Hello,

We injection-mould pool fittings and sell them through pool shops. Their customers are tired of netting leaves by hand. We want a cordless, solar-powered robot boat that wanders over a private pool and skims leaves off the surface. We plan 20,000 a year, at a works cost under €110 each, tools apart.

It should fit a box of 550 x 530 x 250 mm and weigh no more than 5 kg empty, so that one person lifts it out with one hand. It should sweep a path at least 280 mm wide at 0.1 m/s or better, and keep moving against a 5 m/s breeze. It should hold at least 4 litres and carry 1 kg of wet leaves. Emptying must need no tools. Some owners will do it while the boat floats, and it must not capsize. Any cover that swings must hold itself open and stand a 20 N push at its edge.

Give it a 10 W solar panel and ten hours of running in the dark. Our other products use 7.4 V lithium packs, so please keep to that voltage. Our mains charger has a 5.5 x 2.1 mm plug. The battery and electronics need IP68.

It lives outdoors in chlorinated or salted water, in full sun. It must find its own way without a phone or boundary wire, turn away from walls, and leave no marks on a liner when it does touch one. Many pools have ledges with only 120 mm of water over them. It has to float across those, and must not hang itself up on a step.

Two limits on our side: our largest press is 800 tonnes, and our assemblers work with hand-held screwdrivers and do no soldering.

Regards,
Product manager, pool fittings

**Design reasoning**

## What the water and wind ask

At 0.1 m/s the drag is small. The wet front is about 0.024 m², so 0.5 × 1000 × 0.1² × 0.024 = 0.12 N. The wind is the real load: 0.5 × 1.2 × 5² × (0.48 × 0.134 m) = 0.97 N. The drive must therefore push about 1.1 N without pause. Ten hours from a 7.4 V pack of 5.2 Ah (38 Wh) allow 3.8 W in all.

A 120 mm ledge limits the draught, yet the propellers must stay covered. That calls for small propellers, set low.

## Layout choices

| Choice | Alternative, at the brief's limits | Why it loses |
|---|---|---|
| Two floats with the basket between | One hull behind a scoop | A 198 mm basket leaves at most 352 mm of hull, and nothing floats under the nose |
| Panel as the lid over the basket | Fixed panel aft of the basket | 10 W at 200 W/m² takes 133 x 376 mm there, which stretches the boat to the full 550 mm |
| Steering by two propellers | One propeller and a rudder | A 3,000 mm² rudder at 0.2 m/s gives 0.06 N, or 0.015 N m at 250 mm; one propeller gives 0.23 N m |
| Leaves float in over a weir | Powered intake roller | A third motor and drive spend money and power that the cost and the 3.8 W don't allow |
| Rotor running wet in a can | Dry motor with a lip seal | The seal wears, and its first leak kills the motor |

The boat measures 500 x 480 x 220 mm. The guide wheels set its width and bow, the latch pad its height.

## Thrust from two wet motors

The propellers are 54 mm across with 45 mm pitch, 290 mm apart. With a thrust coefficient of 0.3, each gives 0.3 × 1000 × 18.3² × 0.054⁴ = 0.86 N at 1,100 rpm. The pair's 1.7 N beats the 1.1 N needed. At 1,500 rpm each gives 1.6 N, which on a 145 mm lever turns the boat with 0.23 N m.

With a torque coefficient of 0.04, 1,500 rpm takes 0.04 × 1000 × 25² × 0.054⁵ = 11.5 mN m. The motors are rated at 12 and peak at 30, so they drive directly, without a reducer. They are sensorless, which saves an encoder and its wires.

The stator is potted in a dry ring-shaped room. The encased rotor runs in water inside a 1 mm moulded wall, on a 4.9 mm stainless shaft in two HDPE bushes. The price is a 1.95 mm gap between rotor and stator, which weakens the magnetic pull.

## Floating level, and staying upright with the lid open

Each float seals an estimated 3.7 litres, so the pair has 7.4 litres for 4.5 kg. Battery, board and motors sit aft. The bow ahead of the bulkhead therefore floods, and trims the boat level at an estimated 86 mm above the ground line. The propeller tips reach 33.5 + 27 = 60.5 mm, so about 25 mm of water covers them.

An open lid moves weight further aft. Each float deck rises there into a tank, 166 mm above the ground, which adds buoyancy as the stern sinks. The decks are hot-plate welded to the hulls' whole 2.5 mm wall, so no float relies on a gasket.

## Leaves in, water out

The mouth is 315 mm wide at the water line and narrows to a 184 mm basket inlet. The sill's crest lies at 66 mm, about 20 mm under water. A flap with a foam float is pressed under by the inflow and rises behind it. The basket measures about 203 × 191 × 97 mm plus 221 × 198 × 18 mm inside, or 4.5 litres to its rim. The shut flap reaches up to 97 mm above the ground line, with 201 × 189 × 49 mm or 1.9 litres below its edge. Above it the inlet stays open to 132 mm. Before release those 35 mm must shut too. A fixed wall won't do: it would leave the leaves 97 - 86 = 11 mm above the water, and 1 kg on floats of about 2 × 112 × 344 mm at the water line can sink the boat by 13 mm. A second door that leaves push open has to be worked out; whether they still float in, and pile up far enough above the water to make 4 litres, has to be tested.

## A lid that holds itself

The lid opens to 100 degrees, past upright, so its weight keeps it open. Two stays then catch under the deck. A 20 N push at the edge, 0.37 m from the hinge, puts 20 × 370 / (2 × 40.5) = 91 N in each stay. Beside the hole in the stay's eye, over (8 - 3.25) × 3.5 mm, that is 5.5 MPa.

Against the same push toward shut, the lid would have to weigh 20 × 370 / (185 × sin 10°) = 230 N, far more than the whole boat, so it would drop on the hands in the basket. Before release the stays must be made to lock when open until a hand frees them, and their buckling has to be worked out.

## Walls, steps and hands

Wheels with soft tyres, one at each bow, reach 3 mm beyond the hull sides and 20 mm ahead of the bows, so they meet the liner first when the boat runs into it. A stern that swings in touches with the hull's side. Two 40 kHz transducers on each side, one sending and one listening, see walls before that. Under each hull a 5 mm stainless bar ramps down at 35 degrees and leads the boat up over a step's edge. On land it stands on bars and skegs, not on the propeller guards. The hand grips the nose through an opening behind its front bar.

The propeller guard keeps off walls, debris and the fingers of a child in the pool. At peak torque a blade tip pushes 30 / 27 = 1.1 N, and a small child's finger can be under 6 mm thick. A single ring would leave gaps of 10 mm astern, and an open front 12 mm. The guard therefore has three rings, with gaps of 4 mm at most, and the rotor retainer carries two more ahead of the blades, with gaps of 3 mm. About 60% of the water's way stays open. The thrust that this costs, clean and with leaves caught on the rings, has to be tested; 1.7 - 1.1 = 0.6 N is there for it.

## Pieces, materials and processes

| Pieces | Material | Process, and what it asks |
|---|---|---|
| Upper shell, hulls, float decks, hood, sensor housings, latch, handle insert, lid frame and tray | ASA, for sun | Injection moulding; 1.8 to 2.5 mm walls and draft |
| Chassis, bay cover, battery carrier | ABS, since they lie mostly in shade | Injection moulding |
| Basket, its handle, flap, grilles, guards, wheel hubs | PP, UV-stabilised | Injection moulding |
| Pod housing, nose, retainer, hinge brackets | PBT-GF30, stiff and stable in water | Injection moulding |
| Propellers, lid stays | PP-GF30 | Injection moulding |
| Tyres | TPE | Moulded over the hubs |
| Light lens; shaft bushes | PC; HDPE | Injection moulding |
| Main board, light board | FR4 | Etched and populated |
| Latch spring | Stainless steel 316 | Coiled |
| Bay gasket, sensor sleeves, socket cap | Silicone | Press moulding |
| Shafts; bars | Stainless steel 316 | Turned and ground; bent with flattened ends |
| Meshes; foam pad and float | PP weave; foam | Die cutting |

At 20,000 a year, moulds pay for nearly every piece. The upper shell is the largest. A closed deck of about 2,150 cm² at 0.5 t/cm² would need 1,075 t. With its openings for basket, plugs and handle it has about 1,300 cm² with its runners and needs 650 t.

Panel, pack, motors, transducers, switch, socket, plugs, vents and fasteners are bought.

## One dry bay, and plugs for every lead

Battery and board share one bay at the stern, under a cover with a gasket and ten screws. Every outside lead ends in a sealed, keyed M8 plug on that cover, so nobody solders. Motor leads rise through a tube in each float. Sensor and light leads run aft in combs under the deck, and the panel's lead loops between the hinges. The charging socket stands 81 mm above the water line.

## Assembly and service

1. Pot the stators and build the pods.
2. Weld and leak-test the floats, then fit wheels, grilles, pods and bars.
3. Screw the floats to the chassis, fit battery and board, close and test the bay, and plug in the motors.
4. Build nose, light and sensors into the upper shell and screw it down.
5. Plug in sensors, light and panel, drop in the basket and fit the lid.

Guard, propeller, retainer and rotor come off from astern without touching a wire.

## Check against the brief

| Target | Verdict |
|---|---|
| 550 x 530 x 250 mm | Met: 500 x 480 x 220 |
| 5 kg | To be weighed: estimated at 4.5 kg |
| 280 mm path | Met: 315 mm at the water line |
| 0.1 m/s; 5 m/s breeze | To be tested: 1.7 N, less what the rings round the propellers cost, against 1.1 N |
| 4 litres, 1 kg | 4 litres: missed, with 4.5 litres to the rim but only 1.9 below the shut flap's edge, and leaves heaped higher could fall out in front. 1 kg: to be tested |
| No tools, one hand | No tools: met, with a finger latch and a lift-out basket. One-handed lift by the nose grip: to be tested with a full basket |
| No capsize when opened afloat | To be tested: estimated 13 degrees of stern trim, and recovery from 50 |
| Cover holds open, 20 N | Holding open: met, as it rests past upright. The push: missed toward shut; backward to be tested, with 5.5 MPa at the stays' eyes, catches and hinge screws not worked out |
| 10 W panel, 7.4 V, charger plug | Panel, pack and 5.5 x 2.1 mm socket: met. Charging: open, as the board needs 12 to 15 V at 0.8 A. Does your charger give that? If not, the charging circuit must change |
| Ten hours in the dark | To be tested: estimated 3.1 W at cruise, without what those rings cost, against 3.8 W |
| IP68 | To be tested |
| Outdoor pool water, full sun | To be tested, with the pack's temperature in full sun, since charging stops above 40 °C |
| Finds its way, marks no liner | To be tested |
| 120 mm ledges, steps | Draught about 86 mm, or 86 + 13 = 99 mm with 1 kg of leaves, to be checked afloat; steps to be tested |
| 800 t press | Met: about 650 t by estimate |
| Screwdrivers, no soldering | Missed in part: nothing is soldered if motors, sensors, light, panel, pack and switch come with their leads fitted, but 11 nuts need spanners, and welding, potting and pressing need stations of their own. May one bench have spanners, and may all that is welded, potted or pressed come to you finished? |
| €110 | Not costed: the prices of all pieces and the assembly time must be added up before release; two motors only, no shaft seals or encoders, and pod housings, wheels and brackets common to both sides serve it |

The model doesn't yet have the two changes needed before release: its inlet still stays open above the shut flap, and its lid stays don't lock.

Two hazards stay open as well:

- The flap shuts with very little force, so dirt in its hinge could hold it open and let leaves out. The float's lift and the hinge's play have to be worked out against that.
- If one float floods, the other and the dry bay leave about 3.7 + 0.9 litres for 4.5 kg: afloat at best, and listing badly. More reserve, such as foam inside the floats, has to be worked out.

A trade-off that I accept:

- The boat takes 88 screws, which costs labour.

design.py (build123d, millimetres) builds the pieces and their assembly, and ends with product, the parts list, where each made piece names the folder of its shop programs. Its other words: bodies: what moves as one, the first standing still; joins: how the copies of a body hold; joints: a tree, each at 0 in the pose drawn; after: joints that move first; holds_by: the pair that keeps a setting, or hand, or load; stops: copies that meet at the end of a range; loops: pins that close a linkage; springs: their two ends; cables: drawn only; order: each copy with the way it comes from, and how far; show: about six seconds of the product at work; comes_out: pulls right out; along: threaded on before the wire is fixed; limbs: a latch, tab or flap that bends as part of its piece; carries: the load of its use; yearly: how many are made in a year; spec: the ratings, loads, sizes and flows of such a product; drives: what moves each axis. Part 1 of 3:

FILE: design.py
"""The bow points to -y, and +x is port."""
from functools import cache
from math import acos, asin, atan, atan2, cos, degrees, hypot, radians, sin, sqrt, tan

from build123d import *


# Mouldings
WALL, THIN, DRAFT = 2.5, 2.0, 1.0
PILOT, CLEAR, BOSS = 2.3, 3.3, 6.5  # for 2.9 mm thread-forming screws
WELL_BORE = 8.0

# Levels above the floor
KEEL, LEDGE, SHEER, NOSE, DECK = 30, 55, 131, 146, 217.5
FLOAT_TOP, FRAME, LID_BED = SHEER - WALL, 142.5, 199  # under the float deck, chassis flange, floor under the lid

# Hull, port side: each face as it lies at the keel and at the sheer
BOW_Y, STERN_Y, INNER_X = (-229, -230.5), (239, 243), (114, 111.5)
FUNNEL_X, FUNNEL_Y, FUNNEL_ANGLE = (159.5, 149.5), -175, 17.5
TIP_X, TIP_ANGLE = (209, 205), 35
SIDE_ROWS = [(-250, 222.5, 228), (-150, 219, 235), (-50, 218, 237), (20, 219, 235.5), (85, 219, 231.5), (160, 215, 223), (260, 200, 205)]  # y, x at keel, x at sheer
SIDE_BELLY = [0, 2, 3, 3, 2, 1, 0]  # how far the side swells half way up
BILGE, STERN_R = 7, 22
COUNTER, COUNTER_Y = 68, (85, 158)  # the stern rises over the propeller
SKEG_PLAN = [(179, 45), (210, 45), (209, 160, 200), (199, 238.5, 9), (179, 238.5, 9)]  # a hollow keel beside the propeller, on which the stern stands and floats
SKEG_Y, SKEG_R, SKEG_DRAFT = (55, 110, 158, 172), 5, 1.5  # it leaves the keel, carries the bar's foot, and steps down to its heel
BULKHEAD_Y, FLOAT_FRONT = -104, -162  # the bow floods as far as the bulkhead, which trims the boat level
WELD_Z, BEAD = 125, 3.2  # hot-plate butt weld on the hull's whole wall: its level, and the width of the deck's bead
TANK_PLAN, TANK_TOP = [(159, 135, 8), (219, 135, 8), (203, 234, 14), (159, 234, 8)], 166  # the deck rises aft, for reserve buoyancy under the open lid
CONDUIT_BORE, FLOAT_VENT = 12, (185, -80)  # the motor's plug passes up through the float; each float is leak-tested through its vent hole
DRAIN = (165.5, -190)  # lets the water out of the bow
LIMBER, LIMBER_SIZE = (180, BULKHEAD_Y - 6), (40, 6)  # a slot at the bulkhead's foot empties the bow when the robot hangs by its handle

# Cabin: ribs from the stem round to the stern, each an (x, y) at the levels
CABIN_Z = (125, 146, 163, 177, 191, 205, 222)
CABIN_RIBS = [
    [(0, -222), (0, -219.5), (0, -217), (0, -213), (0, -207), (0, -201), (0, -194)],
    [(56, -220), (55, -217.5), (55, -215), (54, -211.5), (53, -205), (52, -199), (51, -192)],
    [(101, -214), (100, -212), (100, -210), (99, -207), (97, -201), (95, -195), (92, -187)],
    [(125, -207.5), (124, -205.5), (123.5, -204), (122.5, -201.5), (119.5, -195), (116, -187), (111, -178)],
    [(150, -194.5), (148.5, -192.5), (147.5, -191), (146, -188), (139, -182), (132, -174), (125, -165)],
    [(170, -183), (168.5, -181), (167.5, -179.5), (165.5, -176), (153.5, -169), (146.5, -161), (139, -153)],
    [(186, -169), (184, -167.5), (182.5, -166), (179.5, -162), (166, -155), (159.5, -148), (153, -141)],
    [(192, -148), (190, -147), (188.5, -146), (186, -143), (177, -137.5), (172, -133), (167, -128)],
    [(194.5, -116), (192.5, -115), (191, -114), (189, -113), (185.5, -112), (182, -111), (178.5, -110)],
    [(203, -60), (200, -60), (197, -60), (194, -60), (191, -60), (187.5, -60), (183.5, -60)],
    [(209, 10), (205, 10), (201, 10), (197.5, 10), (194, 10), (190.5, 10), (185.5, 10)],
    [(208, 80), (204, 80), (200, 80), (196.5, 80), (193, 80), (189.5, 80), (184.5, 80)],
    [(204, 145), (200, 145), (196.5, 145), (193, 145), (189.5, 145), (186, 145), (181, 145)],
    [(199, 200), (196, 200), (193, 200), (190, 200), (186.5, 200), (183, 200), (177.5, 200)],
    [(193, 233), (190.5, 231.5), (188, 230), (185.5, 229), (182.5, 227.5), (179, 226), (173, 224)],
    [(178, 245.5), (176, 243.5), (174, 241.5), (172, 239.8), (170, 238.3), (168, 237.2), (164.5, 235.8)],
    [(150, 249.8), (149, 247.8), (148, 245.7), (147, 242.9), (146, 240.9), (145, 240.3), (144, 239.5)],
    *[[(x, y) for y in (250.3, 248.3, 246, 243.4, 241.3, 240.8, 240.2)] for x in (110, 55, 0)],
]
BROW_Y, BROW_Z, BROW_ANGLE = -130, 206.5, 20  # the nose's sloping top
MOUTH_X, STERN_ARCH_X = 146, 70

# Fender: its side at FENDER_Z, and its top as (x, z) rows along y
FENDER_Z, SEAM_IN, SEAM_DEEP = 176, 4.5, 0.5  # a fine seam runs along its outer edge
FENDER_SIDE = [212, 222, 230.5, 231.5, 228, 219.5, 201.5]
FENDER_ROWS = [
    (-240, [(135, 119.5), (165, 124.5), (190, 129), (212, 131.5), (242, 130.7)]),
    (-215, [(135, 126), (165, 131), (190, 135.5), (212, 138.3), (242, 137.5)]),
    (-190, [(135, 133), (165, 138), (190, 142.5), (212, 145), (242, 143.5)]),
    (-160, [(148, 141), (170, 146), (192, 150), (213, 151.5), (242, 149)]),
    (-138, [(164, 161), (180, 160), (196, 159), (214, 158), (242, 154)]),
    (-112, [(176, 184), (187, 175), (199, 168.5), (216, 165), (242, 160.5)]),
    (-65, [(182, 202), (190, 187), (202, 176), (218, 171), (242, 166)]),
    (5, [(185, 206), (193, 190.5), (205, 179), (220, 173.5), (244, 168)]),
    (80, [(184, 206), (192, 190.5), (204, 179), (219, 173), (243, 167)]),
    (155, [(179, 206), (188, 191), (200, 180.5), (213, 174), (238, 166)]),
    (215, [(173, 206), (183, 193), (194, 184), (206, 177), (232, 164)]),
    (252, [(162, 200), (175, 190), (188, 181), (201, 172), (228, 156)]),
]

# Lid: (rear middle y, rear corner, side's middle, front corner, rear radius, front radius)
LID_EDGE = (230.5, (168.5, 226), (180.5, 25), (173, -128), 26, 22)
PANEL_EDGE = (223, (154.5, 219), (164.3, 30), (157.5, -118.5), 18, 14)
LID_TOP, LID_GAP, PANEL_TOP, PANEL_THICK = 218, 1.2, 214, 2.5
TRAY_Z, TRAY_WALL = 203, 2.2
TAB_WIDTH, TABS = 5, [(154, 187), (159.5, 101), (160, 15), (157.5, -72)]
LID_SCREWS = [(45, -123.3), (120, -123.3), (169.4, -60), (172, 55), (166.4, 173), (163.6, 203), (125, 224.3), (75, 226)]
TRAY_RIBS_X, TRAY_RIBS_Y, TRAY_BAND = (-55, 55), (-33, 56, 145), 7  # the tray is an open grid under the stiff laminate
HINGE_X, HINGE_Y, HINGE_Z, HINGE_R = 100, 233.5, 214.5, 3.7
LID_OPEN, LID_CLEAR = 100, 105  # its stays stop it; the crest behind its knuckles stands clear
STAY_X, STAY_PIVOT, STAY_SADDLE = 162.5, (188, 198), (155, 192.4)  # each stay hangs on the lid and slides over a saddle under the bed, until its T catches there
STAY_THICK, STAY_R, STAY_EYE, STAY_TEE, STAY_LUG, STAY_PLAY = 3.5, 3, 4, 12, 3, 0.5
KNUCKLE, FORK, BRACKET_SCREW = 12, 4.5, (18, HINGE_Y + 0.5)
BRACKET_X, BRACKET_FOOT, BRACKET_PEG = 22, 3, (4, HINGE_Y - 5)  # peg: diameter and y
TROUGH_X, CREST = 123, 219.5
TROUGH_Y = HINGE_Y + HINGE_R / sin(radians(LID_CLEAR)) - (CREST - HINGE_Z) / tan(radians(LID_CLEAR))
JUNCTION, HATCH = (0, 185), (74, 175, 221)  # the panel's junction box; half width, front and rear of the opening over the plugs
COMB_X, COMB_Y, COMB_Z, COMB_PITCH, LEAD_D = 133.5, (-35, 65, 140), 192.5, 4, 2.2  # combs under the bed grip the leads from the nose
COMB_GRIP, COMB_DRAFT = 0.4, 2.5  # each slot ends that much narrower than its lead, and opens to take it

# Latch
PAD_X, PAD_Y, PAD_Z = 31.5, (-143, -123.5), (211.5, 220)
STEM_X, STEM_Y, STEM_Z = 19, -135, 189.5
LATCH_Y, LATCH_Z, LATCH_OPEN, HOOK_Z, CATCH_Z = -132.5, 207, 20, 196, 196.6
HOOK_DEEP, HOOK_RAMP, LUG_X = 3.2, 30, STEM_X + 4.4  # the ramps of hook and ledge lean that far from upright
SPRING_Y, SPRING_D, SPRING_WIRE, SPRING_COILS, SPRING_FREE = -126.5, 5.5, 0.7, 8, 16
SPRING_Z = (TRAY_Z + TRAY_WALL, PAD_Z[1] - WALL)
NOTCH_X = 33.5
PIN_D, PIN_FIT, PIN_RUN = 3, 3.15, 3.25  # headed pins slip through their holes, and DIN 6799 clips keep them
CLIP_GROOVE, CLIP_D, CLIP_THICK = 2.3, 6, 0.6

# Handle: outlines from the stem round to the lid
INSERT_EDGE = [(0, -211), (52, -209.7), (98, -206.1), (116, -202.7), (128, -196), (139, -184), (151, -165), (162, -148), (167, -136), (165, -129), (156, -124), (120, -122), (0, -122)]
FUNNEL_TOP = [(0, -196), (50, -195), (86, -192.5), (107, -188), (121, -180), (134, -166), (146, -149), (151, -138), (147, -132), (134, -130.3), (70, -130), (0, -130)]
FUNNEL_FOOT = [(0, -195), (45, -194), (74, -192), (90, -188.5), (99, -182.5), (103.5, -173), (105, -163), (104, -156), (100, -151), (91, -148.5), (50, -148), (0, -148)]
COLLAR_Z = 177
LIGHT_X, LIGHT_Y, LIGHT_R, LIGHT_WIDTH = 98, -208, 1000, 4
LIGHT_BOARD_Y, LIGHT_BOARD_Z, LIGHT_BOARD_SIZE, LIGHT_LEAD_X = -203.5, 168, (180, 6, 1), -84
HOOD_SCREWS = [(99.5, -196.6, 168), (60, -136, 187), (85, -75, 185)]  # x, y, level of the joint
CHEEK_X, CHEEK_THICK, CHEEK_EDGE = 146, 3, [(-170, 131), (-149, 107), (-121, 87), (-77, 62)]

# Ultrasonic horns: x, y of the transducer's face, z, and the flare as (distance ahead, half width, half height)
HORNS = [(123, -173, 162, [(0, 9.5, 9.5), (42, 16.6, 15)]), (166, -165, 161.5, [(0, 9.5, 9.5), (4, 14, 12.5), (30, 17.5, 14.5)])]
SENSOR_D, SENSOR_LONG, SLEEVE_D, HORN_WALL = 16, 12, 19, 1.8
HORN_WEB_Y, HORN_WEB_Z, HORN_SCREWS = -141, 160, [(144.5, -160), (144.5, -146)]

# Bow grille: slots as (x, z, length), and screws as (y, z)
GRILLE_SLOTS = [(202, 99, 15.5), (186, 100, 13), (176.5, 97, 18), (202.5, 85, 12.5), (198, 76.5, 20.5), (189, 72, 10.5), (174.5, 85.5, 9.5), (176.5, 71, 8.5)]
SLOT_WIDTH, SLOT_ANGLE = 4.2, 44
GRILLE_SCREWS, GRILLE_HOLE, NUT_HOLE = [(-181, 117), (-187, 67)], 4.5, 5.6
GRILLE_RETURN = -222  # where its outer edge ends
GRILLE_FOOT = LEDGE + 0.6  # clear of the ledge by its gate's vestige

# Guide wheel
WHEEL_X, WHEEL_Y, WHEEL_Z = 211, -221, 43
WHEEL_D, HUB_D, WHEEL_WIDTH, SPOKES, TREADS = 58, 47.5, 14, 8, 20
AXLE_D, AXLE_LONG, AXLE_THREAD, LEDGE_THICK = 6, 16, 12, 3

# Sill of the intake
SILL = [(-81, 60.5), (-42, 63.5)]  # (y, z) under its lip and its crest
SILL_CHANNEL_X, SILL_DISH = 52, (66, 92, -70, -50)
SILL_SKIRT, SILL_FIN_X, SILL_FIN = 55, 97, (11, 18)  # two fins, that far ahead and high, lead the basket past the crest

# Chassis, dry bay and what stands in it
CHASSIS_X, CHASSIS_Y, WELL_X = 130, (-52, 240), 108.5
SHELL_SCREWS = [(150, -85), (150, 20), (150, 75), (150, 210)]  # their wells stand clear of the stays' path
CHASSIS_SCREWS = [(123, -25), (123, 110), (123, 215)]
FLOAT_PEGS, FLOAT_PEG_D = [(123, 20), (123, 180)], 4.2  # they set each float in a hole and a slot of the chassis
GUIDE_HIGH, GUIDE_RAMP = 7, 9  # ribs lead the basket's shoulder to its seat
BAY_X, BAY_Y, BAY_FLOOR, BAY_FLANGE = 100, 201, 60, 14
BAY_HALF, CORD, GROOVE = 25, 2.5, (3.3, 1.9)  # half its length; gasket cord; groove's width and depth
COVER_Z = FRAME + WALL + GROOVE[1]
COVER_SCREWS = [(x, BAY_Y + s * (BAY_HALF + 9.5)) for s in (-1, 1) for x in (-84, -28, 28, 84)] + [(s * (BAY_X + 9.5), BAY_Y) for s in (-1, 1)]
COVER_TOP = COVER_Z + WALL
CONNECTORS = {"port motor": 84, "starboard motor": -84, "port sensors": 60, "starboard sensors": -60, "light": -36, "panel": 36}  # x on the cover
CONNECTOR_SEAT, PLUG_LONG, VENT_X = 3.5, 27, -12
SOCKET_X, SOCKET_Z, SOCKET_SEAL = 12, COVER_TOP + 18, (1, 0.8)  # it stands on a turret; its cap's ring seals it, free and squeezed
STRAP_Y, CAP_TOP, CAP_RING = 14, 4, 8
SWITCH_X, SWITCH_Z = -25, 120
BATTERY, FOAM_PAD, FOAM_R, PAD_THICK, PAD_SQUEEZE = (134, 37, 19), (120, 20), 2, 3, 0.9
CARRIER_X, CARRIER_FOOT = 80, BAY_FLOOR + WALL + 11
CARRIER_Z = BAY_FLOOR + WALL + BATTERY[2] + PAD_THICK - PAD_SQUEEZE
BOARD, BOARD_HOLES, BOARD_Z = (184, 44, 1.6), (66, 16), 96
PLUGS = {"port motor": (75, 3), "starboard motor": (-75, 3), "port sensors": (50, -16), "starboard sensors": (-50, -16), "light": (-34, -16), "switch": (-20, -16), "panel": (34, -16), "socket": (22, -16), "battery": (50, 16)}

# Basket
BASKET_X, BASKET_Y, BASKET_Z, BASKET_WALL, BASKET_DRAFT = 105, (-43, 155), (46, 165), 1.8, 2
BASKET_MID = sum(BASKET_Y) / 2
INLET_X, INLET_Z, WINDOW_Z = 92, (SILL[1][1] + WALL, 132), (58, 124)
KEY_X, KEY_OUT, KEY_Z = 97.5, 6.5, 128  # two keys on its front land on the chassis if it goes in the wrong way round
FLAP_Y, FLAP_Z, FLAP_TALL, FLAP_THICK = -33.5, 61, 36, 1.2  # a weir: the inflow presses it under, and at rest its float shuts it against the front wall
FLAP_FLOAT, FLAP_FLOAT_Z, FLAP_FLOAT_R = (120, 8, 5), 13, 2
FLAP_TIP = degrees(atan(FLAP_THICK / 2 / FLAP_TALL))
FLAP_LEAN = degrees(asin((FLAP_Y - BASKET_Y[0] - BASKET_WALL - (FRAME + WALL - FLAP_Z - FLAP_TALL) * tan(radians(BASKET_DRAFT))) / FLAP_TALL)) - FLAP_TIP
FLAP_END, FLAP_SOCKET, FLAP_PIN_X = BASKET_X - 5.5, 10.5, BASKET_X
GRIP_SCREW, GRIP_Z, GRIP_HALF, GRIP_WALL = (118.5, 7), 192, 16, 3
SIDE_MESH, FLOOR_MESH, MESH_R, MESH_THICK = (170, 76), (194, 182), 4, 0.5
FLAP_OPEN = FLAP_LEAN + degrees(acos((BASKET_Z[0] + BASKET_WALL + MESH_THICK - FLAP_Z) / FLAP_TALL)) - FLAP_TIP

# Drive pod, about its shaft with z forward from the housing's rear face
POD_X, POD_Y, POD_Z = 145, 200, 33.5
POD_R, POD_LONG, POD_FOOT = 17.2, 34, COUNTER - POD_Z
POD_SCREW, POD_CABLE, EAR_Y, GUARD_SCREW = (21, 16), 23, 20, (29, 28)
POD_PEG, POD_PEG_SIZE, NOSE_SPIGOT = (21, 27), (3, 2.5), 5  # two pegs aim the pod; its nose is bonded on a spigot
STATOR, ROTOR = (29, 16.4, 6, 22), (12.5, 5.5, 22.5)  # diameters, then from and to
SHAFT_D, SHAFT_CHAMFER, SHAFT_Z, SHAFT_FLAT, SHAFT_TAP = 4.9, 0.3, (-17.5, 29.5), (1.9, 11), (6.5, 8.5)  # flat: from the axis, length; thread's and hole's depth
SEAT_D, SEAT_Z, KNURL_Z, COLLAR_D, COLLAR_FROM = 5, (7.5, 22), (15, 22), 6, 6  # under the rotor, which is pressed up to a collar
CAN_R = STATOR[1] / 2 - 1.1
BUSH_D, BUSH_LONG, BUSH_FLANGE, BUSH_Z, BUSH_FLAT = 8, 5, 1.2, (3, 25), 4.6  # a key at the flange's flat keeps each bush from turning, and the thrust keeps it in
PROP_D, PROP_PITCH, PROP_Z, BLADES = 54, 45, (-20.5, -5), 3
GUARD_R, GUARD_LONG, GUARD_EAR = 28.5, 26.5, 4
GUARD_BAR, BARS_AHEAD, BARS_ASTERN = 1.8, (19.5, 24.1), (11, 16.8, 22.6)  # rings that keep fingers off the blades: their width and inner radii, with gaps of 4 at most

# Anti-stranding bar
BAR_X, BAR_D, BAR_R, BAR_FLAT, BAR_RAMP = 195, 5, 15, 16, 35
BAR_FEET, BAR_HOLE = [(-176, KEEL), (144, BAR_D)], 3.4


def both(places):
    """Port places, and their twins to starboard."""
    return [(side * x, *rest) for side in (1, -1) for x, *rest in places]


def pair(shape):
    return [shape, shape.mirror(Plane.YZ)]


def lean(height, draft=DRAFT):
    return abs(height) * tan(radians(draft))


def rectangle(x0, x1, y0, y1, radius=0):
    return [(x0, y0, radius), (x1, y0, radius), (x1, y1, radius), (x0, y1, radius)]


def outline(corners, z=0, grow=0):
    """A closed wire at height z through corners (x, y, radius), moved outward by grow."""
    points = [Vector(c[0], c[1], z) for c in corners]
    hand = 1 if sum(a.cross(b).Z for a, b in zip(points, points[1:] + points[:1])) > 0 else -1
    runs = []
    for k, point in enumerate(points):
        come, go = (point - points[k - 1]).normalized(), (points[(k + 1) % len(points)] - point).normalized()
        mitre = (come + go).cross(Vector(0, 0, hand)) / (1 + come.dot(go))
        point, convex = point + mitre * grow, 1 if come.cross(go).Z * hand > 0 else -1
        if len(corners[k]) < 3 or not corners[k][2]:
            runs.append([point])
            continue
        radius = corners[k][2] + convex * grow
        reach = radius * sqrt(mitre.length**2 - 1)
        runs.append([point - come * reach, point - mitre.normalized() * (convex * radius * (mitre.length - 1)), point + go * reach])
    edges = []
    for run, after in zip(runs, runs[1:] + runs[:1]):
        edges += [Edge.make_three_point_arc(*run)] if len(run) == 3 else []
        edges.append(Edge.make_line(run[-1], after[0]))
    return Wire(edges)


def drafted(corners, z0, z1, draft=DRAFT, grow=0, on=Plane.XY):
    """The outline drawn from z0 to z1 along the plane's normal, narrowing by the draft."""
    if not draft:
        return Solid.extrude(Face(on * outline(corners, z0, grow)), on.z_dir * (z1 - z0))
    return Solid.make_loft([on * outline(corners, z0, grow), on * outline(corners, z1, grow - lean(z1 - z0, draft))], ruled=True)


def across(profile, x0, x1):
    """A (y, z, radius) profile drawn straight along x."""
    return drafted(profile, x0, x1, 0, on=Plane.YZ)


def along(profile, y0, y1, draft=0):
    """An (x, z, radius) profile drawn along y, narrowing toward y1."""
    return drafted(profile, -y0, -y1, draft, on=Plane.XZ)


def web(profile, x0, x1, root, tip):
    """A (y, z) profile from x0 to x1, which thins from its root's level toward its tip's."""
    return (across(profile, x0 - 1, x1 + 1) & drafted(rectangle(x0, x1, -300, 300), root, tip, 0.7)).solid()


def block(x0, x1, y0, y1, z0, z1):
    return drafted(rectangle(x0, x1, y0, y1), z0, z1, 0)


def turned(profile, at=(0, 0, 0), axis=(0, 0, 1)):
    """An (r, z) profile revolved about the axis."""
    solid = Solid.revolve(Face(Plane.XZ * outline(profile)), 360, Axis.Z)
    return solid.moved(Plane(at, z_dir=axis).location)


def peg(d, z0, z1, at=(0, 0), draft=0):
    """A round peg or hole along z, d across at z0 and narrowing toward z1."""
    return turned([(0, z0), (d / 2, z0), (d / 2 - lean(z1 - z0, draft), z1), (0, z1)], (*at[:2], 0))


def pin_hole(d, y, z, x0, x1):
    return turned([(0, x0), (d / 2, x0), (d / 2, x1), (0, x1)], (0, y, z), (1, 0, 0))


def boss(at, face, root):
    return peg(BOSS, face, root, at, -DRAFT)


def pilot(at, face, depth):
    """A pilot hole with its lead-in; a negative depth runs down."""
    way, r = 1 if depth > 0 else -1, PILOT / 2
    return turned([(0, -way), (r + 0.4, -way), (r + 0.4, 0), (r + 0.05, 0.6 * way), (r + 0.05 - lean(depth, 0.6), depth), (0, depth)], (*at[:2], face))


def well(at, floor, mouth, hole=CLEAR):
    """A screw well whose floor meets a boss at that level: its outside, and its bore with the screw's hole."""
    way = 1 if mouth > floor else -1
    deep, r = abs(mouth - floor), WELL_BORE / 2
    outside = [(0, 0), (r + THIN, 0), (r + THIN + lean(deep - 1), deep - 1), (0, deep - 1)]
    bore = [(0, -1), (hole / 2, -1), (hole / 2, WALL), (r, WALL), (r + lean(deep), deep + 1), (0, deep + 1)]
    return [turned([(x, way * z) for x, z in profile], (*at[:2], floor)) for profile in (outside, bore)]


def blend(stations, values, at):
    """The value at that station on a smooth curve that never overshoots the given ones."""
    rates = [(v1 - v0) / (s1 - s0) for s0, s1, v0, v1 in zip(stations, stations[1:], values, values[1:])]
    slopes = [rates[0], *(2 * p * q / (p + q) if p * q > 0 else 0 for p, q in zip(rates, rates[1:])), rates[-1]]
    k = min(max(sum(s <= at for s in stations) - 1, 0), len(rates) - 1)
    h = stations[k + 1] - stations[k]
    t = (at - stations[k]) / h
    return (1 + 2 * t) * (1 - t) ** 2 * values[k] + t * (1 - t) ** 2 * h * slopes[k] + t * t * (3 - 2 * t) * values[k + 1] + t * t * (t - 1) * h * slopes[k + 1]


def ring(points, like=None):
    """A smooth closed wire through port points (x, y, z) from stem to stern, and their twins; like gives their spacing."""
    like, run = like or points, [0]
    for a, b in zip(like, like[1:]):
        run.append(run[-1] + hypot(b[0] - a[0], b[1] - a[1]))
    port = Edge.make_spline(points, [(1, 0, 0), (-1, 0, 0)], parameters=run, scale=False)
    back = Edge.make_spline([(-x, y, z) for x, y, z in points[::-1]], [(-1, 0, 0), (1, 0, 0)], parameters=[run[-1] - s for s in run[::-1]], scale=False)
    return Wire([port, back])


def outward(points, k):
    """The outward normal in plan at point k of a half outline."""
    if k in (0, len(points) - 1):
        return Vector(0, 1 if k else -1)
    a, p, b = (Vector(*q[:2]) for q in points[k - 1:k + 2])
    way = (p - a).normalized() * (b - p).length + (b - p).normalized() * (p - a).length
    return Vector(way.Y, -way.X).normalized()


def grown(points, by):
    return [(x + outward(points, k).X * by, y + outward(points, k).Y * by) for k, (x, y) in enumerate(points)]


def ring_prism(points, z0, z1, draft=DRAFT, like=None):
    return Solid.make_loft([ring([(x, y, z) for x, y in grown(points, -lean(z - z0, draft))], like or points) for z in (z0, z1)], ruled=True)


# ---------------------------------------------------------------- hull


def at_level(keel_and_sheer, z):
    return keel_and_sheer[0] + (keel_and_sheer[1] - keel_and_sheer[0]) * (z - KEEL) / (SHEER - KEEL)


def funnel_x(y, z, inset=0):
    """The hull's inner face at the bow, which narrows the intake."""
    return at_level(FUNNEL_X, z) - (y - FUNNEL_Y) * tan(radians(FUNNEL_ANGLE)) + inset / funnel_normal().X


def funnel_normal():
    return Vector(1, tan(radians(FUNNEL_ANGLE)), (FUNNEL_X[0] - FUNNEL_X[1]) / (SHEER - KEEL)).normalized()


def stem_y(x, z, inset=0):
    """The slanted face between the bow's tip and the funnel."""
    return at_level(BOW_Y, z) + (at_level(TIP_X, z) - x) * tan(radians(TIP_ANGLE)) + inset / cos(radians(TIP_ANGLE))


def bow_corner(z, funnel_inset, stem_inset):
    """Where the slanted face meets the funnel."""
    x = funnel_x(stem_y(0, z, stem_inset), z, funnel_inset) / (1 - tan(radians(TIP_ANGLE)) * tan(radians(FUNNEL_ANGLE)))
    return x, stem_y(x, z, stem_inset)


def bow_tip(z, inset):
    return at_level(TIP_X, z) + inset * tan(radians(TIP_ANGLE / 2)), at_level(BOW_Y, z) + inset


def side_plan(side, stern, inner, z):
    """A float's plan: its curved side, a sharp stern corner, and the corners of its inner side."""
    ys = [row[0] for row in SIDE_ROWS]
    curve = Edge.make_spline([(x, y, z) for x, y in zip(side, ys)], parameters=ys)
    curve = curve.trim(0, curve.param_at_point(curve.intersect(Plane.XZ.offset(-stern))[0]))
    points = [curve @ 1, *(Vector(x, y, z) for x, y, _ in inner), curve @ 0]
    face = Face(Wire([curve, *(Edge.make_line(a, b) for a, b in zip(points, points[1:]))]))
    return face, points


def round_off(face, points, radii):
    for point, radius in zip(points, radii):
        if radius:
            face = face.fillet_2d(radius, [face.vertices().sort_by_distance(point)[0]])
    return face.outer_wire()


def hull_ring(z, inset):
    stern, inner, bow = at_level(STERN_Y, z) - inset, at_level(INNER_X, z) + inset, SIDE_ROWS[0][0]
    throat = FUNNEL_Y + (funnel_x(FUNNEL_Y, z, inset) - inner) / tan(radians(FUNNEL_ANGLE))
    corners = [(inner, stern, 14 - inset), (inner, throat, 60 - inset), (funnel_x(bow, z, inset), bow, 0)]
    share = at_level((0, 1), z)
    face, points = side_plan([at_level(row[1:], z) + belly * 4 * share * (1 - share) - inset for row, belly in zip(SIDE_ROWS, SIDE_BELLY)], stern, corners, z)
    return round_off(face, points, [STERN_R - inset, *(c[2] for c in corners)])


def bow_plan(z, inset):
    far = (100, stem_y(100, z, inset))
    return outline([(*bow_tip(z, inset), 16 - inset), (260, at_level(BOW_Y, z) + inset), (260, 280), (100, 280), far], z)


@cache
def hull_body(inset=0):
    """The port float as a solid, or with an inset the room inside it."""
    top, (y0, y1) = SHEER + bool(inset), COUNTER_Y
    slide = inset * tan(atan((COUNTER - KEEL) / (y1 - y0)) / 2)
    bottom = [(-270, KEEL + inset), (y0 - slide, KEEL + inset, 70 - inset), (y1 - slide, COUNTER + inset, 30 + inset), (270, COUNTER + inset), (270, 150), (-270, 150)]
    body = (Solid.make_loft([hull_ring(KEEL - 5 + (top - KEEL + 5) * k / 3, inset) for k in range(4)]) & across(bottom, 90, 260)).solid()
    bilge = [e for e in body.edges() if e.bounding_box().max.Z < COUNTER + 5 and e.bounding_box().size.X < 110 and e.bounding_box().size.Y > 1 or e.bounding_box().min.Y > 230 and e.bounding_box().max.Z < COUNTER + 5]
    body = body.fillet(BILGE - inset, [e for e in bilge if e.bounding_box().max.Y > -249])
    body = (body & Solid.make_loft([bow_plan(z, inset) for z in (KEEL - 5, SHEER + 5)], ruled=True)).solid()
    return (body - peg(WHEEL_D + 5 + 2 * inset, LEDGE - LEDGE_THICK * (not inset), KEEL - 5, (WHEEL_X, WHEEL_Y), -1.5)).solid()


def skeg(inset=0):
    """The skeg as a solid, or with an inset the room inside it."""
    (y0, y1, y2, y3), top = SKEG_Y, COUNTER + 5
    profile = [(y0 - 15, KEEL + 10), (y1, BAR_D, 25), (y2, BAR_D, 15), (y3, 0, 15), (260, 0), (260, 90), (y0 - 15, 90)]
    body = (drafted(SKEG_PLAN, top, -1, SKEG_DRAFT, lean(top - COUNTER, SKEG_DRAFT) - inset) & drafted(profile, 160, 230, 0, -inset, Plane.YZ)).solid()
    sole = [f for f in body.faces() if f.normal_at().Z < -0.5]
    return body.fillet(SKEG_R - inset, [e for e in body.edges() if sum(e in f.edges() for f in sole) == 1 and e.bounding_box().max.Y > y0])


def hull_side_x(z):
    """The inner face of the hull's side at the bow."""
    return at_level((SIDE_ROWS[0][1], SIDE_ROWS[0][2] + 1.5), z) - WALL


def grille_opening():
    def plan(z, gap):
        x, y = bow_corner(z, 0, WALL + 0.3)
        return outline([(hull_side_x(z) - 0.6, -240), (hull_side_x(z) - 0.6, -205), (x + 12, y + gap), (x - 12, y + gap), (x - 12, -240)], z)
    return Solid.make_loft([plan(LEDGE, 0.8), plan(SHEER + 2, 2.4)], ruled=True)


def grille_screw_planes(inset):
    """A plane on each screw's axis, that far inside the funnel's face, its normal pointing into the hull."""
    return [Plane(Vector(funnel_x(y, z), y, z) + funnel_normal() * inset, x_dir=funnel_normal().cross(Vector(0, 0, 1)), z_dir=funnel_normal()) for y, z in GRILLE_SCREWS]


def grille_screw_holes(d):
    return [peg(d, -6, 6).moved(plane.location) for plane in grille_screw_planes(0)]


def float_seat(gap=0):
    """Where the float deck takes the place of the hull's top, from the weld upward."""
    return drafted(rectangle(60, 300, FLOAT_FRONT + gap, 300), WELD_Z - bool(gap) * 2, SHEER + 30, -3)


def conduit():
    return POD_X, POD_Y - POD_CABLE


def grille_stop():
    """A rib inside the hull's side, which backs the grille's outer edge."""
    plan = lambda z, less: outline(rectangle(hull_side_x(z) - 3.6, hull_side_x(z) + 1, GRILLE_RETURN + 0.2 + less, GRILLE_RETURN + 2.4 - less), z)
    return Solid.make_loft([plan(LEDGE - 1, 0), plan(LEDGE + 45, lean(46, 0.6))], ruled=True)


def drain():
    return turned([(0, KEEL - 2), (5.5, KEEL - 2), (4.2, KEEL + 17, 3.5), (0, KEEL + 17)], (*DRAIN, 0))


def hull_bosses():
    """Blind bosses for the pod and the anti-stranding bar, as (x, y, level of the hull's bottom)."""
    return [(POD_X + s * POD_SCREW[0], POD_Y - POD_SCREW[1], COUNTER) for s in (-1, 1)] + [(BAR_X, y, z) for y, z in BAR_FEET]


@cache
def make_port_hull(drilled=True):
    bulkhead = drafted(rectangle(100, 250, BULKHEAD_Y - 2.1, BULKHEAD_Y + 2.1), KEEL, WELD_Z + 1, 0.55)
    pegs, (peg_d, peg_long) = [(POD_X + x, POD_Y - y) for x, y in both([POD_PEG])], POD_PEG_SIZE
    with BuildPart() as hull:
        add([hull_body(), skeg()])
        add(hull_body(WALL) + skeg(WALL) - bulkhead, mode=Mode.SUBTRACT)
        add(peg(CONDUIT_BORE + 2 * WALL + 1.2, WELD_Z + 1, COUNTER + 1, conduit(), -0.6))
        add([float_seat(), grille_opening()], mode=Mode.SUBTRACT)
        add(grille_stop())
        add([boss(at, at[2] + 13.5, at[2] + 1) for at in hull_bosses()] + [peg(BOSS + 1, COUNTER + 5.5, COUNTER + 1, at, -DRAFT) for at in pegs])
        add([pilot(at, at[2], 11.5) for at in hull_bosses()] + [peg(peg_d + 0.2, COUNTER - 1, COUNTER + peg_long + 0.5, at, DRAFT) for at in pegs], mode=Mode.SUBTRACT)
        add(peg(CONDUIT_BORE + 1.2, WELD_Z + 1, COUNTER - 1, conduit(), 0.6), mode=Mode.SUBTRACT)
        add([drain(), peg(5.3, LEDGE - 5, LEDGE + 2, (WHEEL_X, WHEEL_Y))], mode=Mode.SUBTRACT)
        with BuildSketch(Plane.XY.offset(KEEL)), Locations(LIMBER):
            SlotOverall(*LIMBER_SIZE)
        extrude(amount=WALL, taper=-DRAFT, mode=Mode.SUBTRACT)
        if drilled:
            add(grille_screw_holes(NUT_HOLE), mode=Mode.SUBTRACT)
    return hull.part


def make_starboard_hull():
    return mirror(make_port_hull(), Plane.YZ)


def deck_rib(x0, y):
    """A rib across the deck; its sloping end leads the upper shell's skirt into line with the hull."""
    edge = blend([row[0] for row in SIDE_ROWS], [row[2] for row in SIDE_ROWS], y) - WALL - 0.6
    profile = [(x0, SHEER - 1), (edge + 0.2, SHEER - 1), (edge - 0.4, SHEER + 2), (edge - 3.5, SHEER + 7), (x0 + 2, SHEER + 7)]
    return web(profile, -0.8, 0.8, SHEER - 1, SHEER + 8).moved(Location((0, y, 0), (0, 0, -90)))


@cache
def make_port_float_deck():  # at its welded height: the 1 mm that the hot plate melts off its beads is left out, here and in its tool
    r = FLOAT_PEG_D / 2
    room = Solid.make_loft([hull_ring(WELD_Z, BEAD + lean(z - WELD_Z, 2)).moved(Location((0, 0, z - WELD_Z))) for z in (WELD_Z - 3, FLOAT_TOP)], ruled=True)
    beads = [drafted(rectangle(100, 250, BULKHEAD_Y - BEAD / 2, BULKHEAD_Y + BEAD / 2), WELD_Z - 4, SHEER, -DRAFT), peg(CONDUIT_BORE + 2 * BEAD + 1, WELD_Z - 4, SHEER, conduit(), -DRAFT)]
    peg_profile = [(0, SHEER - 1), (r + 0.15, SHEER - 1), (r, FRAME), (r - 0.05, FRAME + WALL), (r - 1, FRAME + WALL + 2), (0, FRAME + WALL + 2)]
    with BuildPart() as deck:
        add((Solid.make_loft([hull_ring(z, 0) for z in (WELD_Z, SHEER)], ruled=True) & float_seat(0.4)).solid())
        add(drafted(TANK_PLAN, SHEER - 1, TANK_TOP, 3))
        fillet(deck.edges().group_by(Axis.Z)[-1], 5)
        tank = drafted(TANK_PLAN, FLOAT_TOP - 1, TANK_TOP - THIN, 3, lean(WALL, 3) - THIN)
        add([room.cut(*beads), tank.fillet(5 - THIN, tank.edges().group_by(Axis.Z)[-1])], mode=Mode.SUBTRACT)
        add([deck_rib(x, y) for x, y in ((147, -125), (124, -50), (120, 50), (120, 125))])
        add([boss(at, FRAME, SHEER - 1) for at in SHELL_SCREWS + CHASSIS_SCREWS] + [turned(peg_profile, (*at, 0)) for at in FLOAT_PEGS])
        add([drafted(rectangle(x - 7, x + 7, y - 0.7, y + 0.7), FRAME, SHEER - 1, -DRAFT) for x, y in CHASSIS_SCREWS[:2]])  # the chassis lies flat on these ribs
        add([pilot(at, FRAME, -11.5) for at in SHELL_SCREWS + CHASSIS_SCREWS], mode=Mode.SUBTRACT)
        add([peg(CONDUIT_BORE + 0.8, SHEER + 1, WELD_Z - 3, conduit(), DRAFT), peg(3, FLOAT_TOP - 1, SHEER + 1, FLOAT_VENT)], mode=Mode.SUBTRACT)
    return deck.part


def make_starboard_float_deck():
    return mirror(make_port_float_deck(), Plane.YZ)


def grille_tail(z):
    """Where the grille's flange ends."""
    return -183.5 + 13.5 * (z - LEDGE) / (SHEER - LEDGE)


def grille_plan(z, inset=0):
    """The grille's face from its outer return to its flange, closed behind."""
    side, tail = hull_side_x(z) - 0.9 - inset, grille_tail(z) + inset
    return outline([(side, GRILLE_RETURN + 1 + inset), (side - 0.3, at_level(BOW_Y, z) + inset, 5 - inset), (*bow_tip(z, inset), 16 - inset), (*bow_corner(z, inset - WALL, inset), 4 - inset), (funnel_x(tail, z, inset - WALL), tail), (side - 30, tail)], z)


def grille_room():
    def plan(z):
        side = hull_side_x(z) - 0.9 - WALL
        return outline([(side + 20, GRILLE_RETURN), (side, GRILLE_RETURN), (side - 0.2, at_level(BOW_Y, z) + WALL, 2.5), (*bow_tip(z, WALL), 16 - WALL), (*bow_corner(z, 0, WALL), 1.5), (funnel_x(-150, z), -150), (side + 20, -150)], z)
    return Solid.make_loft([plan(LEDGE - 1), plan(SHEER + 1)], ruled=True)


@cache
def make_port_grille(drilled=True):
    with BuildPart() as grille:
        add(Solid.make_loft([grille_plan(GRILLE_FOOT), grille_plan(SHEER - 0.2)], ruled=True))
        fillet([e for e in grille.edges().group_by(Axis.Z)[-1] if e.center().Y < stem_y(e.center().X, SHEER) + 1 or e.center().Y < GRILLE_RETURN], 1.8)
        add(grille_room(), mode=Mode.SUBTRACT)
        with BuildSketch(Plane.XZ):
            for x, z, length in GRILLE_SLOTS:
                with Locations((x, z)):
                    SlotCenterToCenter(length, SLOT_WIDTH, rotation=-SLOT_ANGLE)
        extrude(amount=240, mode=Mode.SUBTRACT)
        if drilled:
            add(grille_screw_holes(GRILLE_HOLE), mode=Mode.SUBTRACT)
    return grille.part


def make_starboard_grille():
    return mirror(make_port_grille(), Plane.YZ)


# ---------------------------------------------------------------- upper shell


def cabin_points(z, inset=0):
    level = lambda h: [tuple(blend(CABIN_Z, [p[i] for p in rib], h) for i in (0, 1)) for rib in CABIN_RIBS]
    points, below, above, out = level(z), level(z - 2), level(z + 2), []
    for k, (x, y) in enumerate(points):
        normal = outward(points, k)
        step = inset * hypot(1, normal.dot(Vector(*below[k]) - Vector(*above[k])) / 4)
        out.append((x - normal.X * step, y - normal.Y * step, z))
    return out


@cache
def cabin_loft(inset=0):
    low, high = CABIN_Z[0] - bool(inset), CABIN_Z[-1]
    return Solid.make_loft([ring(cabin_points(low + (high - low) * k / 13, inset), cabin_points(COLLAR_Z)) for k in range(14)])


def brow(y, lift=0):
    """The height of the nose's sloping top, or of a plane that far above it."""
    return BROW_Z + (y - BROW_Y) * tan(radians(BROW_ANGLE)) + lift / cos(radians(BROW_ANGLE))


def under_brow(lift, depth=60):
    return across([(-240, brow(-240, lift)), (-100, brow(-100, lift)), (-100, brow(-100, lift - depth)), (-240, brow(-240, lift - depth))], -200, 200)


def deck_profile(inset=0):
    profile = [(-260, brow(-260)), (-126, brow(-126), 10), (-112, DECK, 24), (270, DECK), (270, 100), (-260, 100)]
    return drafted(profile, -230, 230, 0, -inset, Plane.YZ)


def fender_plan(z, inset):
    share = (z - SHEER) / (FENDER_Z - SHEER)
    side = [row[2] + (x - row[2]) * share - inset * 1.03 for row, x in zip(SIDE_ROWS, FENDER_SIDE)]
    stern = STERN_Y[1] - 4 * share - inset
    face, points = side_plan(side, stern, [(130, stern, 0), (130, SIDE_ROWS[0][0], 0)], z)
    return round_off(face, points, [STERN_R - inset])


def fender_row(y, inset):
    ys = [row[0] for row in FENDER_ROWS]
    row = lambda at: [Vector(blend(ys, [r[1][k][0] for r in FENDER_ROWS], at), at, blend(ys, [r[1][k][1] for r in FENDER_ROWS], at)) for k in range(5)]
    points, steps = row(y), [0, 17, 34, 50, 76]
    top = Edge.make_spline(points, parameters=steps)
    for k, (a, b) in enumerate(zip(row(y - 3), row(y + 3))):
        way = top.tangent_at(points[k])
        normal = Vector(-way.Z, 0, way.X)
        points[k] -= normal * inset * hypot(1, normal.dot(b - a) / 6)
    corners = [points[-1], Vector(points[-1].X, y, 110), Vector(points[0].X, y, 110), points[0]]
    return Wire([Edge.make_spline(points, parameters=steps), *(Edge.make_line(a, b) for a, b in zip(corners, corners[1:]))])


@cache
def fender(inset=0):
    """The port shoulder as a solid, or with an inset the room inside it."""
    y0, y1, low = FENDER_ROWS[0][0], FENDER_ROWS[-1][0], SHEER - 4 - inset
    top = Solid.make_loft([fender_row(y0 + (y1 - y0) * k / 25, inset) for k in range(26)])
    sides = Solid.make_loft([fender_plan(z, inset) for z in (low, 212)], ruled=True)
    stem = drafted([(*bow_tip(SHEER, WALL + inset), 13 - inset), (260, BOW_Y[1] + WALL + inset), (260, 280), (100, 280), (100, stem_y(100, SHEER, WALL + inset))], SHEER - 8, 215, 2, lean(8, 2))
    return ((sides & stem).solid() & top).solid()


def lid_wire(edge, z, grow=0):
    rear, rear_corner, middle, front_corner, rear_radius, front_radius = edge
    side, stern = Edge.make_three_point_arc(front_corner, middle, rear_corner), Edge.make_three_point_arc(rear_corner, (0, rear), (-rear_corner[0], rear_corner[1]))

    def moved(point, come, go):
        return tuple(Vector(point) + (come + go).cross(Vector(0, 0, grow)) / (1 + come.dot(go)))[:2]

    (x1, y1), (x2, y2), (x3, y3) = moved(rear_corner, side % 1, stern % 0), moved(side @ 0.5, side % 0.5, side % 0.5), moved(front_corner, Vector(1, 0), side % 0)
    arcs = [[(x3, y3), (x2, y2), (x1, y1)], [(x1, y1), (0, rear + grow), (-x1, y1)], [(-x1, y1), (-x2, y2), (-x3, y3)]]
    face = Face(Wire([*(Edge.make_three_point_arc(*arc) for arc in arcs), Edge.make_line((-x3, y3), (x3, y3))]))
    return round_off(face, [(x1, y1), (-x1, y1), (x3, y3), (-x3, y3)], [rear_radius + grow] * 2 + [front_radius + grow] * 2).moved(Location((0, 0, z)))


def lid_prism(edge, z0, z1, grow=0, draft=DRAFT):
    """The lid's or the panel's outline from z0 to z1, narrowing by the draft."""
    return Solid.make_loft([lid_wire(edge, z0, grow), lid_wire(edge, z1, grow - lean(z1 - z0, draft))], ruled=True)


def lid_pocket(grow=0):
    trough = drafted(rectangle(-TROUGH_X, TROUGH_X, 215, TROUGH_Y, 3), CREST, LID_BED - grow, 0.7, grow)
    return lid_prism(LID_EDGE, LID_BED - grow, CREST + 1, LID_GAP - 0.2 + grow, -DRAFT) + trough


def horn_flare(horn, wall=0):
    x, y, z, flare = horn
    return Solid.make_loft([Wire([Edge.make_ellipse(w + wall, h + wall, Plane((x, y - ahead, z), x_dir=(1, 0, 0), z_dir=(0, -1, 0)))]) for ahead, w, h in flare], ruled=True)


def nose_opening():
    corners = [(0, -208.9), (35, -208.3), (70, -206.4), (108, -202.8), (124, -187), (152, -150), (158, -133), (150, -123)]
    return drafted([(x, y, 6) for x, y in corners[1:] + [(-x, y) for x, y in corners[:0:-1]]] + [corners[0]], COLLAR_Z - 4, 215, -DRAFT)


def basket_opening(grow=0):
    return rectangle(-127 - grow, 127 + grow, BASKET_Y[0] - 12 - grow, BASKET_Y[1] + 12 + grow, 10 + grow)


def mouth_arch(front=-240):
    return along([(-MOUTH_X - 7, SHEER - 6), (MOUTH_X + 7, SHEER - 6), (MOUTH_X, NOSE, 4), (-MOUTH_X, NOSE, 4)], front, -170)


def stern_arch(rear=260):
    return along([(-STERN_ARCH_X - 14, SHEER - 6), (STERN_ARCH_X + 14, SHEER - 6), (STERN_ARCH_X, NOSE, 10), (-STERN_ARCH_X, NOSE, 10)], 235, rear)


def bracket_screws():
    return both([(HINGE_X + s * BRACKET_SCREW[0], BRACKET_SCREW[1]) for s in (-1, 1)])


def cabin():
    body = (cabin_loft() & deck_profile()).solid()
    top = [f for f in body.faces() if f.geom_type != GeomType.BSPLINE and f.center().Z > NOSE]
    return body.fillet(WALL, [e for e in body.edges() if sum(e in f.edges() for f in top) == 1])


def shoulder():
    body = fender()
    top = max((f for f in body.faces() if f.normal_at().Z > 0.5), key=lambda f: f.area)
    return body.fillet(4, [e for e in top.edges() if e.center().X > 195 and e.center().Y > -225])


def shoulder_seam():
    """A fine groove along the fender's top, just inside its outer edge."""
    ys, sections = [row[0] for row in SIDE_ROWS], []
    for y in range(-236, 216, 15):
        sheer, side = (blend(ys, xs, y) for xs in ([row[2] for row in SIDE_ROWS], FENDER_SIDE))
        top = max(fender_row(y, 0).edges(), key=lambda e: e.center().Z)
        edge = top.intersect(Plane((sheer, y, SHEER), z_dir=(FENDER_Z - SHEER, 0, sheer - side)))[0]
        x, z = edge.X - SEAM_IN, top.intersect(Plane.YZ.offset(edge.X - SEAM_IN))[0].Z
        sections.append(Wire.make_polygon([(x, y, z - SEAM_DEEP), (x + 1.5, y, z + 1), (x - 1.5, y, z + 1)]))
    return Solid.make_loft(sections)


def stay_line(lid):
    """The stay's pivot (y, z) with the lid that far open, and its slope as it lies on the saddle."""
    y, z, _ = Vector(STAY_PIVOT[0] - HINGE_Y, STAY_PIVOT[1] - HINGE_Z).rotate(Axis.Z, -lid) + Vector(HINGE_Y, HINGE_Z)
    ahead, down = y - STAY_SADDLE[0], z - STAY_SADDLE[1]
    return y, z, degrees(atan2(down, ahead) - asin(STAY_R / hypot(ahead, down)))


def stay_length():
    """From the pivot to the T, which meets the catch as the lid comes to LID_OPEN."""
    y, _, slope = stay_line(LID_OPEN)
    return (y - STAY_SADDLE[0] + STAY_R) / cos(radians(slope))


def stay_catch():
    """The wall under the bed whose notch is the saddle."""
    y, z = STAY_SADDLE
    return drafted(rectangle(STAY_X - STAY_TEE / 2 - 1, STAY_X + STAY_TEE / 2 + 1, y, y + WALL), LID_BED - 0.5, z - 4, 3, lean(LID_BED - 1.5 - z, 3))


def stay_slot():
    """The stay's way through the bed, with room for the lid's lugs at one end and for the T to drop through at the other."""
    pivot, _, slope = stay_line(0)
    tee, lugs = pivot - stay_length() * cos(radians(slope)), STAY_THICK / 2 + STAY_PLAY + STAY_LUG
    rooms = [(STAY_THICK / 2 + STAY_PLAY,) * 2 + (tee, pivot), (STAY_TEE / 2 + 1,) * 2 + (tee - STAY_R - 1, tee + STAY_R + 1), (lugs + 3.5, lugs + 2, pivot - 8, pivot + 8)]
    return [drafted(rectangle(STAY_X - inner, STAY_X + outer, y0, y1, 1.5), STAY_SADDLE[1], LID_BED + 1, -DRAFT) for inner, outer, y0, y1 in rooms]


def lead_comb(y):
    half = (LEAD_D - COMB_GRIP) / 2
    slots = [drafted(rectangle(x - half, x + half, y - 3, y + 3), COMB_Z + LEAD_D / 2, COMB_Z - 6, -COMB_DRAFT) for x in (COMB_X + k * COMB_PITCH for k in range(3))]
    return drafted(rectangle(basket_opening(1)[1][0], COMB_X + 3 * COMB_PITCH, y - 0.8, y + 0.8), LID_BED - 1, COMB_Z - 4).cut(*slots)

@cache
def make_upper_shell():
    with BuildPart() as room:
        add((cabin_loft(WALL) & deck_profile(WALL)).solid())
        add(pair(fender(WALL)))
        add([lid_pocket(WALL - 0.3), lid_prism(LID_EDGE, DECK - 4, CREST, 6.5)], mode=Mode.SUBTRACT)
    wells, (catch_y, saddle), r = [well(at, FRAME, LID_BED, CLEAR + 0.5) for at in both(SHELL_SCREWS)], STAY_SADDLE, BOSS / 2 + 0.3
    cup = [(r, 0.5), (WELL_BORE / 2 + THIN, 0.5), (WELL_BORE / 2 + THIN, 0), (WELL_BORE / 2 + THIN - 0.1, -3), (r + 1.1, -3), (r + 0.1, -1.5)]
    gusset = [(catch_y + 1, LID_BED - 1), (catch_y + 17, LID_BED - 1), (catch_y + 1, saddle - 4)]
    bosses = [(*at, LID_BED - 13) for at in bracket_screws()] + both(HOOD_SCREWS[2:])
    with BuildPart() as shell:
        add([cabin(), *pair(shoulder())])
        add(along([(-TROUGH_X - 25, DECK - 2), (TROUGH_X + 25, DECK - 2), (HINGE_X + 14, CREST, 100), (-HINGE_X - 14, CREST, 100)], TROUGH_Y - 2, TROUGH_Y + 1.5))  # crest behind the hinges
        add([room.part, lid_pocket()], mode=Mode.SUBTRACT)
        add([block(-250, 250, -250, 260, 100, SHEER), mouth_arch(), stern_arch(), nose_opening()], mode=Mode.SUBTRACT)
        add([h for horn in HORNS for h in pair(horn_flare(horn))], mode=Mode.SUBTRACT)
        add(pair(shoulder_seam()), mode=Mode.SUBTRACT)
        # Under the lid: a coaming round the basket, screw wells, bosses, the stays' catches, combs for the leads and an opening over the plugs
        add([drafted(basket_opening(THIN), LID_BED - 1, LID_BED - 18), *(outside for outside, _ in wells), *(boss(at, at[2], LID_BED - 1) for at in bosses)])
        add([drafted(basket_opening(), LID_BED + 1, LID_BED - 19, -DRAFT), *(bore for _, bore in wells), drafted(rectangle(-HATCH[0], *HATCH, 8), LID_BED - 5, LID_BED + 1, -DRAFT)], mode=Mode.SUBTRACT)
        add([turned(cup, (*at, FRAME)) for at in both(SHELL_SCREWS[1:2])])  # two wells end in cups, which centre the shell on their bosses
        add([twin for part in (stay_catch(), *(web(gusset, x - 0.9, x + 0.9, LID_BED, saddle - 5) for x in (STAY_X - 4.5, STAY_X + 4.5)), *map(lead_comb, COMB_Y)) for twin in pair(part)])
        add([twin for room in stay_slot() for twin in pair(room)] + [peg(BRACKET_PEG[0] + 0.4, LID_BED - 4, LID_BED + 1, at) for at in both([(HINGE_X, BRACKET_PEG[1])])], mode=Mode.SUBTRACT)
        add([pilot(at, LID_BED, -11) for at in bracket_screws()] + [pilot(at, at[2], 12) for at in both(HOOD_SCREWS[2:])], mode=Mode.SUBTRACT)
    return shell.part


# ---------------------------------------------------------------- handle


def handle_funnel(wall=0):
    """The finger opening, from above the brow down to the collar."""
    top = [(x, y, brow(y, WALL + 0.3 - wall * 0.5)) for x, y in grown(FUNNEL_TOP, wall * 1.05)]
    foot = [(x, y, COLLAR_Z - 0.1 * (not wall)) for x, y in grown(FUNNEL_FOOT, wall)]
    belly = lambda y: 0.35 * min(max((y + 185) / 35, 0), 1)
    waist = [(a[0] + (b[0] - a[0]) * (0.5 + belly(a[1]) * 0.6), a[1] + (b[1] - a[1]) * (0.5 + belly(a[1])), (a[2] + b[2]) / 2) for a, b in zip(top, foot)]
    return Solid.make_loft([ring(points, FUNNEL_TOP) for points in (foot, waist, top)])


def arc_strip(y, half_length, width, z):
    """A strip along the light bar's arc, whose middle lies at y."""
    radius = LIGHT_R - (y - LIGHT_Y)
    spot = lambda x, out: (x * (radius + out) / radius, LIGHT_Y + LIGHT_R - sqrt(radius**2 - x * x) * (radius + out) / radius, z)
    end, w = half_length - width / 2, width / 2
    sides = [[spot(-end, w), spot(0, w), spot(end, w)], [spot(end, w), spot(half_length, 0), spot(end, -w)], [spot(end, -w), spot(0, -w), spot(-end, -w)], [spot(-end, -w), spot(-half_length, 0), spot(-end, w)]]
    return Wire([Edge.make_three_point_arc(*side) for side in sides])


def arc_bar(y, half_length, width, z0, z1, draft=DRAFT):
    less = lean(z1 - z0, draft)
    return Solid.make_loft([arc_strip(y, half_length, width, z0), arc_strip(y, half_length - less, width - 2 * less, z1)], ruled=True)


def latch_pocket(wall=0):
    return drafted(rectangle(-NOTCH_X, NOTCH_X, -152, -129.5, 5), STEM_Z - 3 - wall, 214, -1.5, wall)


def ledge_window():
    return drafted(rectangle(-STEM_X - 3.5, STEM_X + 3.5, STEM_Y, -128.7), STEM_Z - 8, CATCH_Z, 2)


@cache
def make_handle_insert():
    with BuildPart() as insert:
        add((ring_prism(INSERT_EDGE, 170, 220, 0.6) & under_brow(WALL, WALL)).solid())
        add([handle_funnel(WALL), ((latch_pocket(WALL) & under_brow(0)).solid() & block(-50, 50, -149, -120, 170, 215)).solid()])
        add([boss(at, at[2], brow(at[1], 1)) & under_brow(1) for at in both(HOOD_SCREWS[:2])])
        add([handle_funnel(), latch_pocket(), lid_prism(LID_EDGE, TRAY_Z - 0.6, 225, LID_GAP, -DRAFT)], mode=Mode.SUBTRACT)
        add(across([(-129, CATCH_Z), (STEM_Y + 0.5, CATCH_Z), (STEM_Y + 0.5, CATCH_Z + 0.6), (STEM_Y + 0.5 + lean(2.6, HOOK_RAMP), CATCH_Z + 3.2), (-129, CATCH_Z + 3.2)], -STEM_X - 2, STEM_X + 2))  # the latch's ledge
        add([ledge_window(), arc_bar(LIGHT_Y, LIGHT_X + 0.2, LIGHT_WIDTH + 0.3, 174, 190, -DRAFT), arc_bar(LIGHT_Y - 3, LIGHT_X, 7, 174, 190, -DRAFT)], mode=Mode.SUBTRACT)
        add([pilot(at, at[2], 11.5) for at in both(HOOD_SCREWS[:2])], mode=Mode.SUBTRACT)
    return insert.part


@cache
def make_light_lens():
    length, width, thick = LIGHT_BOARD_SIZE
    with BuildPart() as lens:
        add((arc_bar(LIGHT_BOARD_Y, length / 2 + 1.8, width + 3, LIGHT_BOARD_Z - 2, 190, -DRAFT) & under_brow(0)).solid())  # channel for the potted board
        add((arc_bar(LIGHT_Y, LIGHT_X, LIGHT_WIDTH + 0.1, 174, 190) & under_brow(WALL + 0.2, WALL + 0.2)).solid())
        add(arc_bar(LIGHT_BOARD_Y, length / 2 + 0.3, width + 0.4, LIGHT_BOARD_Z - 3, LIGHT_BOARD_Z + thick), mode=Mode.SUBTRACT)
        add((arc_bar(LIGHT_BOARD_Y, length / 2 - 0.5, width - 1, LIGHT_BOARD_Z, 190) & under_brow(-1.5)).solid(), mode=Mode.SUBTRACT)
    return lens.part


def make_light_board():
    length, width, thick = LIGHT_BOARD_SIZE
    with BuildPart() as board:
        extrude(Face(arc_strip(LIGHT_BOARD_Y, length / 2, width, 0)), thick, dir=(0, 0, 1))
    return board.part


def cheek_x(y, z):
    return CHEEK_X - (y - FUNNEL_Y) * tan(radians(FUNNEL_ANGLE)) + (SHEER - z) * tan(radians(0.6))


def cheek_slab():
    plan = lambda z: outline([(cheek_x(y, z) + out * (CHEEK_THICK - 2 * (SHEER - z) * tan(radians(0.6))), y) for y, out in ((-190, 0), (-40, 0), (-40, 1), (-190, 1))], z)
    return Solid.make_loft([plan(50), plan(NOSE - 1)], ruled=True)


def cheek_profile():
    (y0, z0), (y1, z1), rear = CHEEK_EDGE[0], CHEEK_EDGE[-1], CHASSIS_Y[0] - 2
    corners = [(y1, z1), (rear - 2, z1 + 2), (rear, NOSE), (y0 - 2, NOSE), (y0, z0)]
    edges = [Edge.make_spline(CHEEK_EDGE), *(Edge.make_line(a, b) for a, b in zip(corners, corners[1:]))]
    return Solid.extrude(Face(Plane.YZ.offset(95) * Wire(edges)), (65, 0, 0))


def hood_plan():
    half = [(MOUTH_X - 2, -230), (MOUTH_X - 2, -182), (153, -174), (153, -138), (131.5, -112), (112.5, CHASSIS_Y[0] - 1)]
    return half + [(-x, y) for x, y in half[::-1]]


def horn_web_z(y, face):
    """The top (1) or underside (-1) of the web between the horns, which thins toward its rear edge."""
    return HORN_WEB_Z + face * (THIN / 2 + lean(y - HORN_WEB_Y, 0.6))


def horn_web():
    x = HORN_SCREWS[0][0]
    return along(rectangle(x - 14, x + 14, HORN_WEB_Z - THIN / 2, HORN_WEB_Z + THIN / 2), HORN_WEB_Y, -215, -0.6)
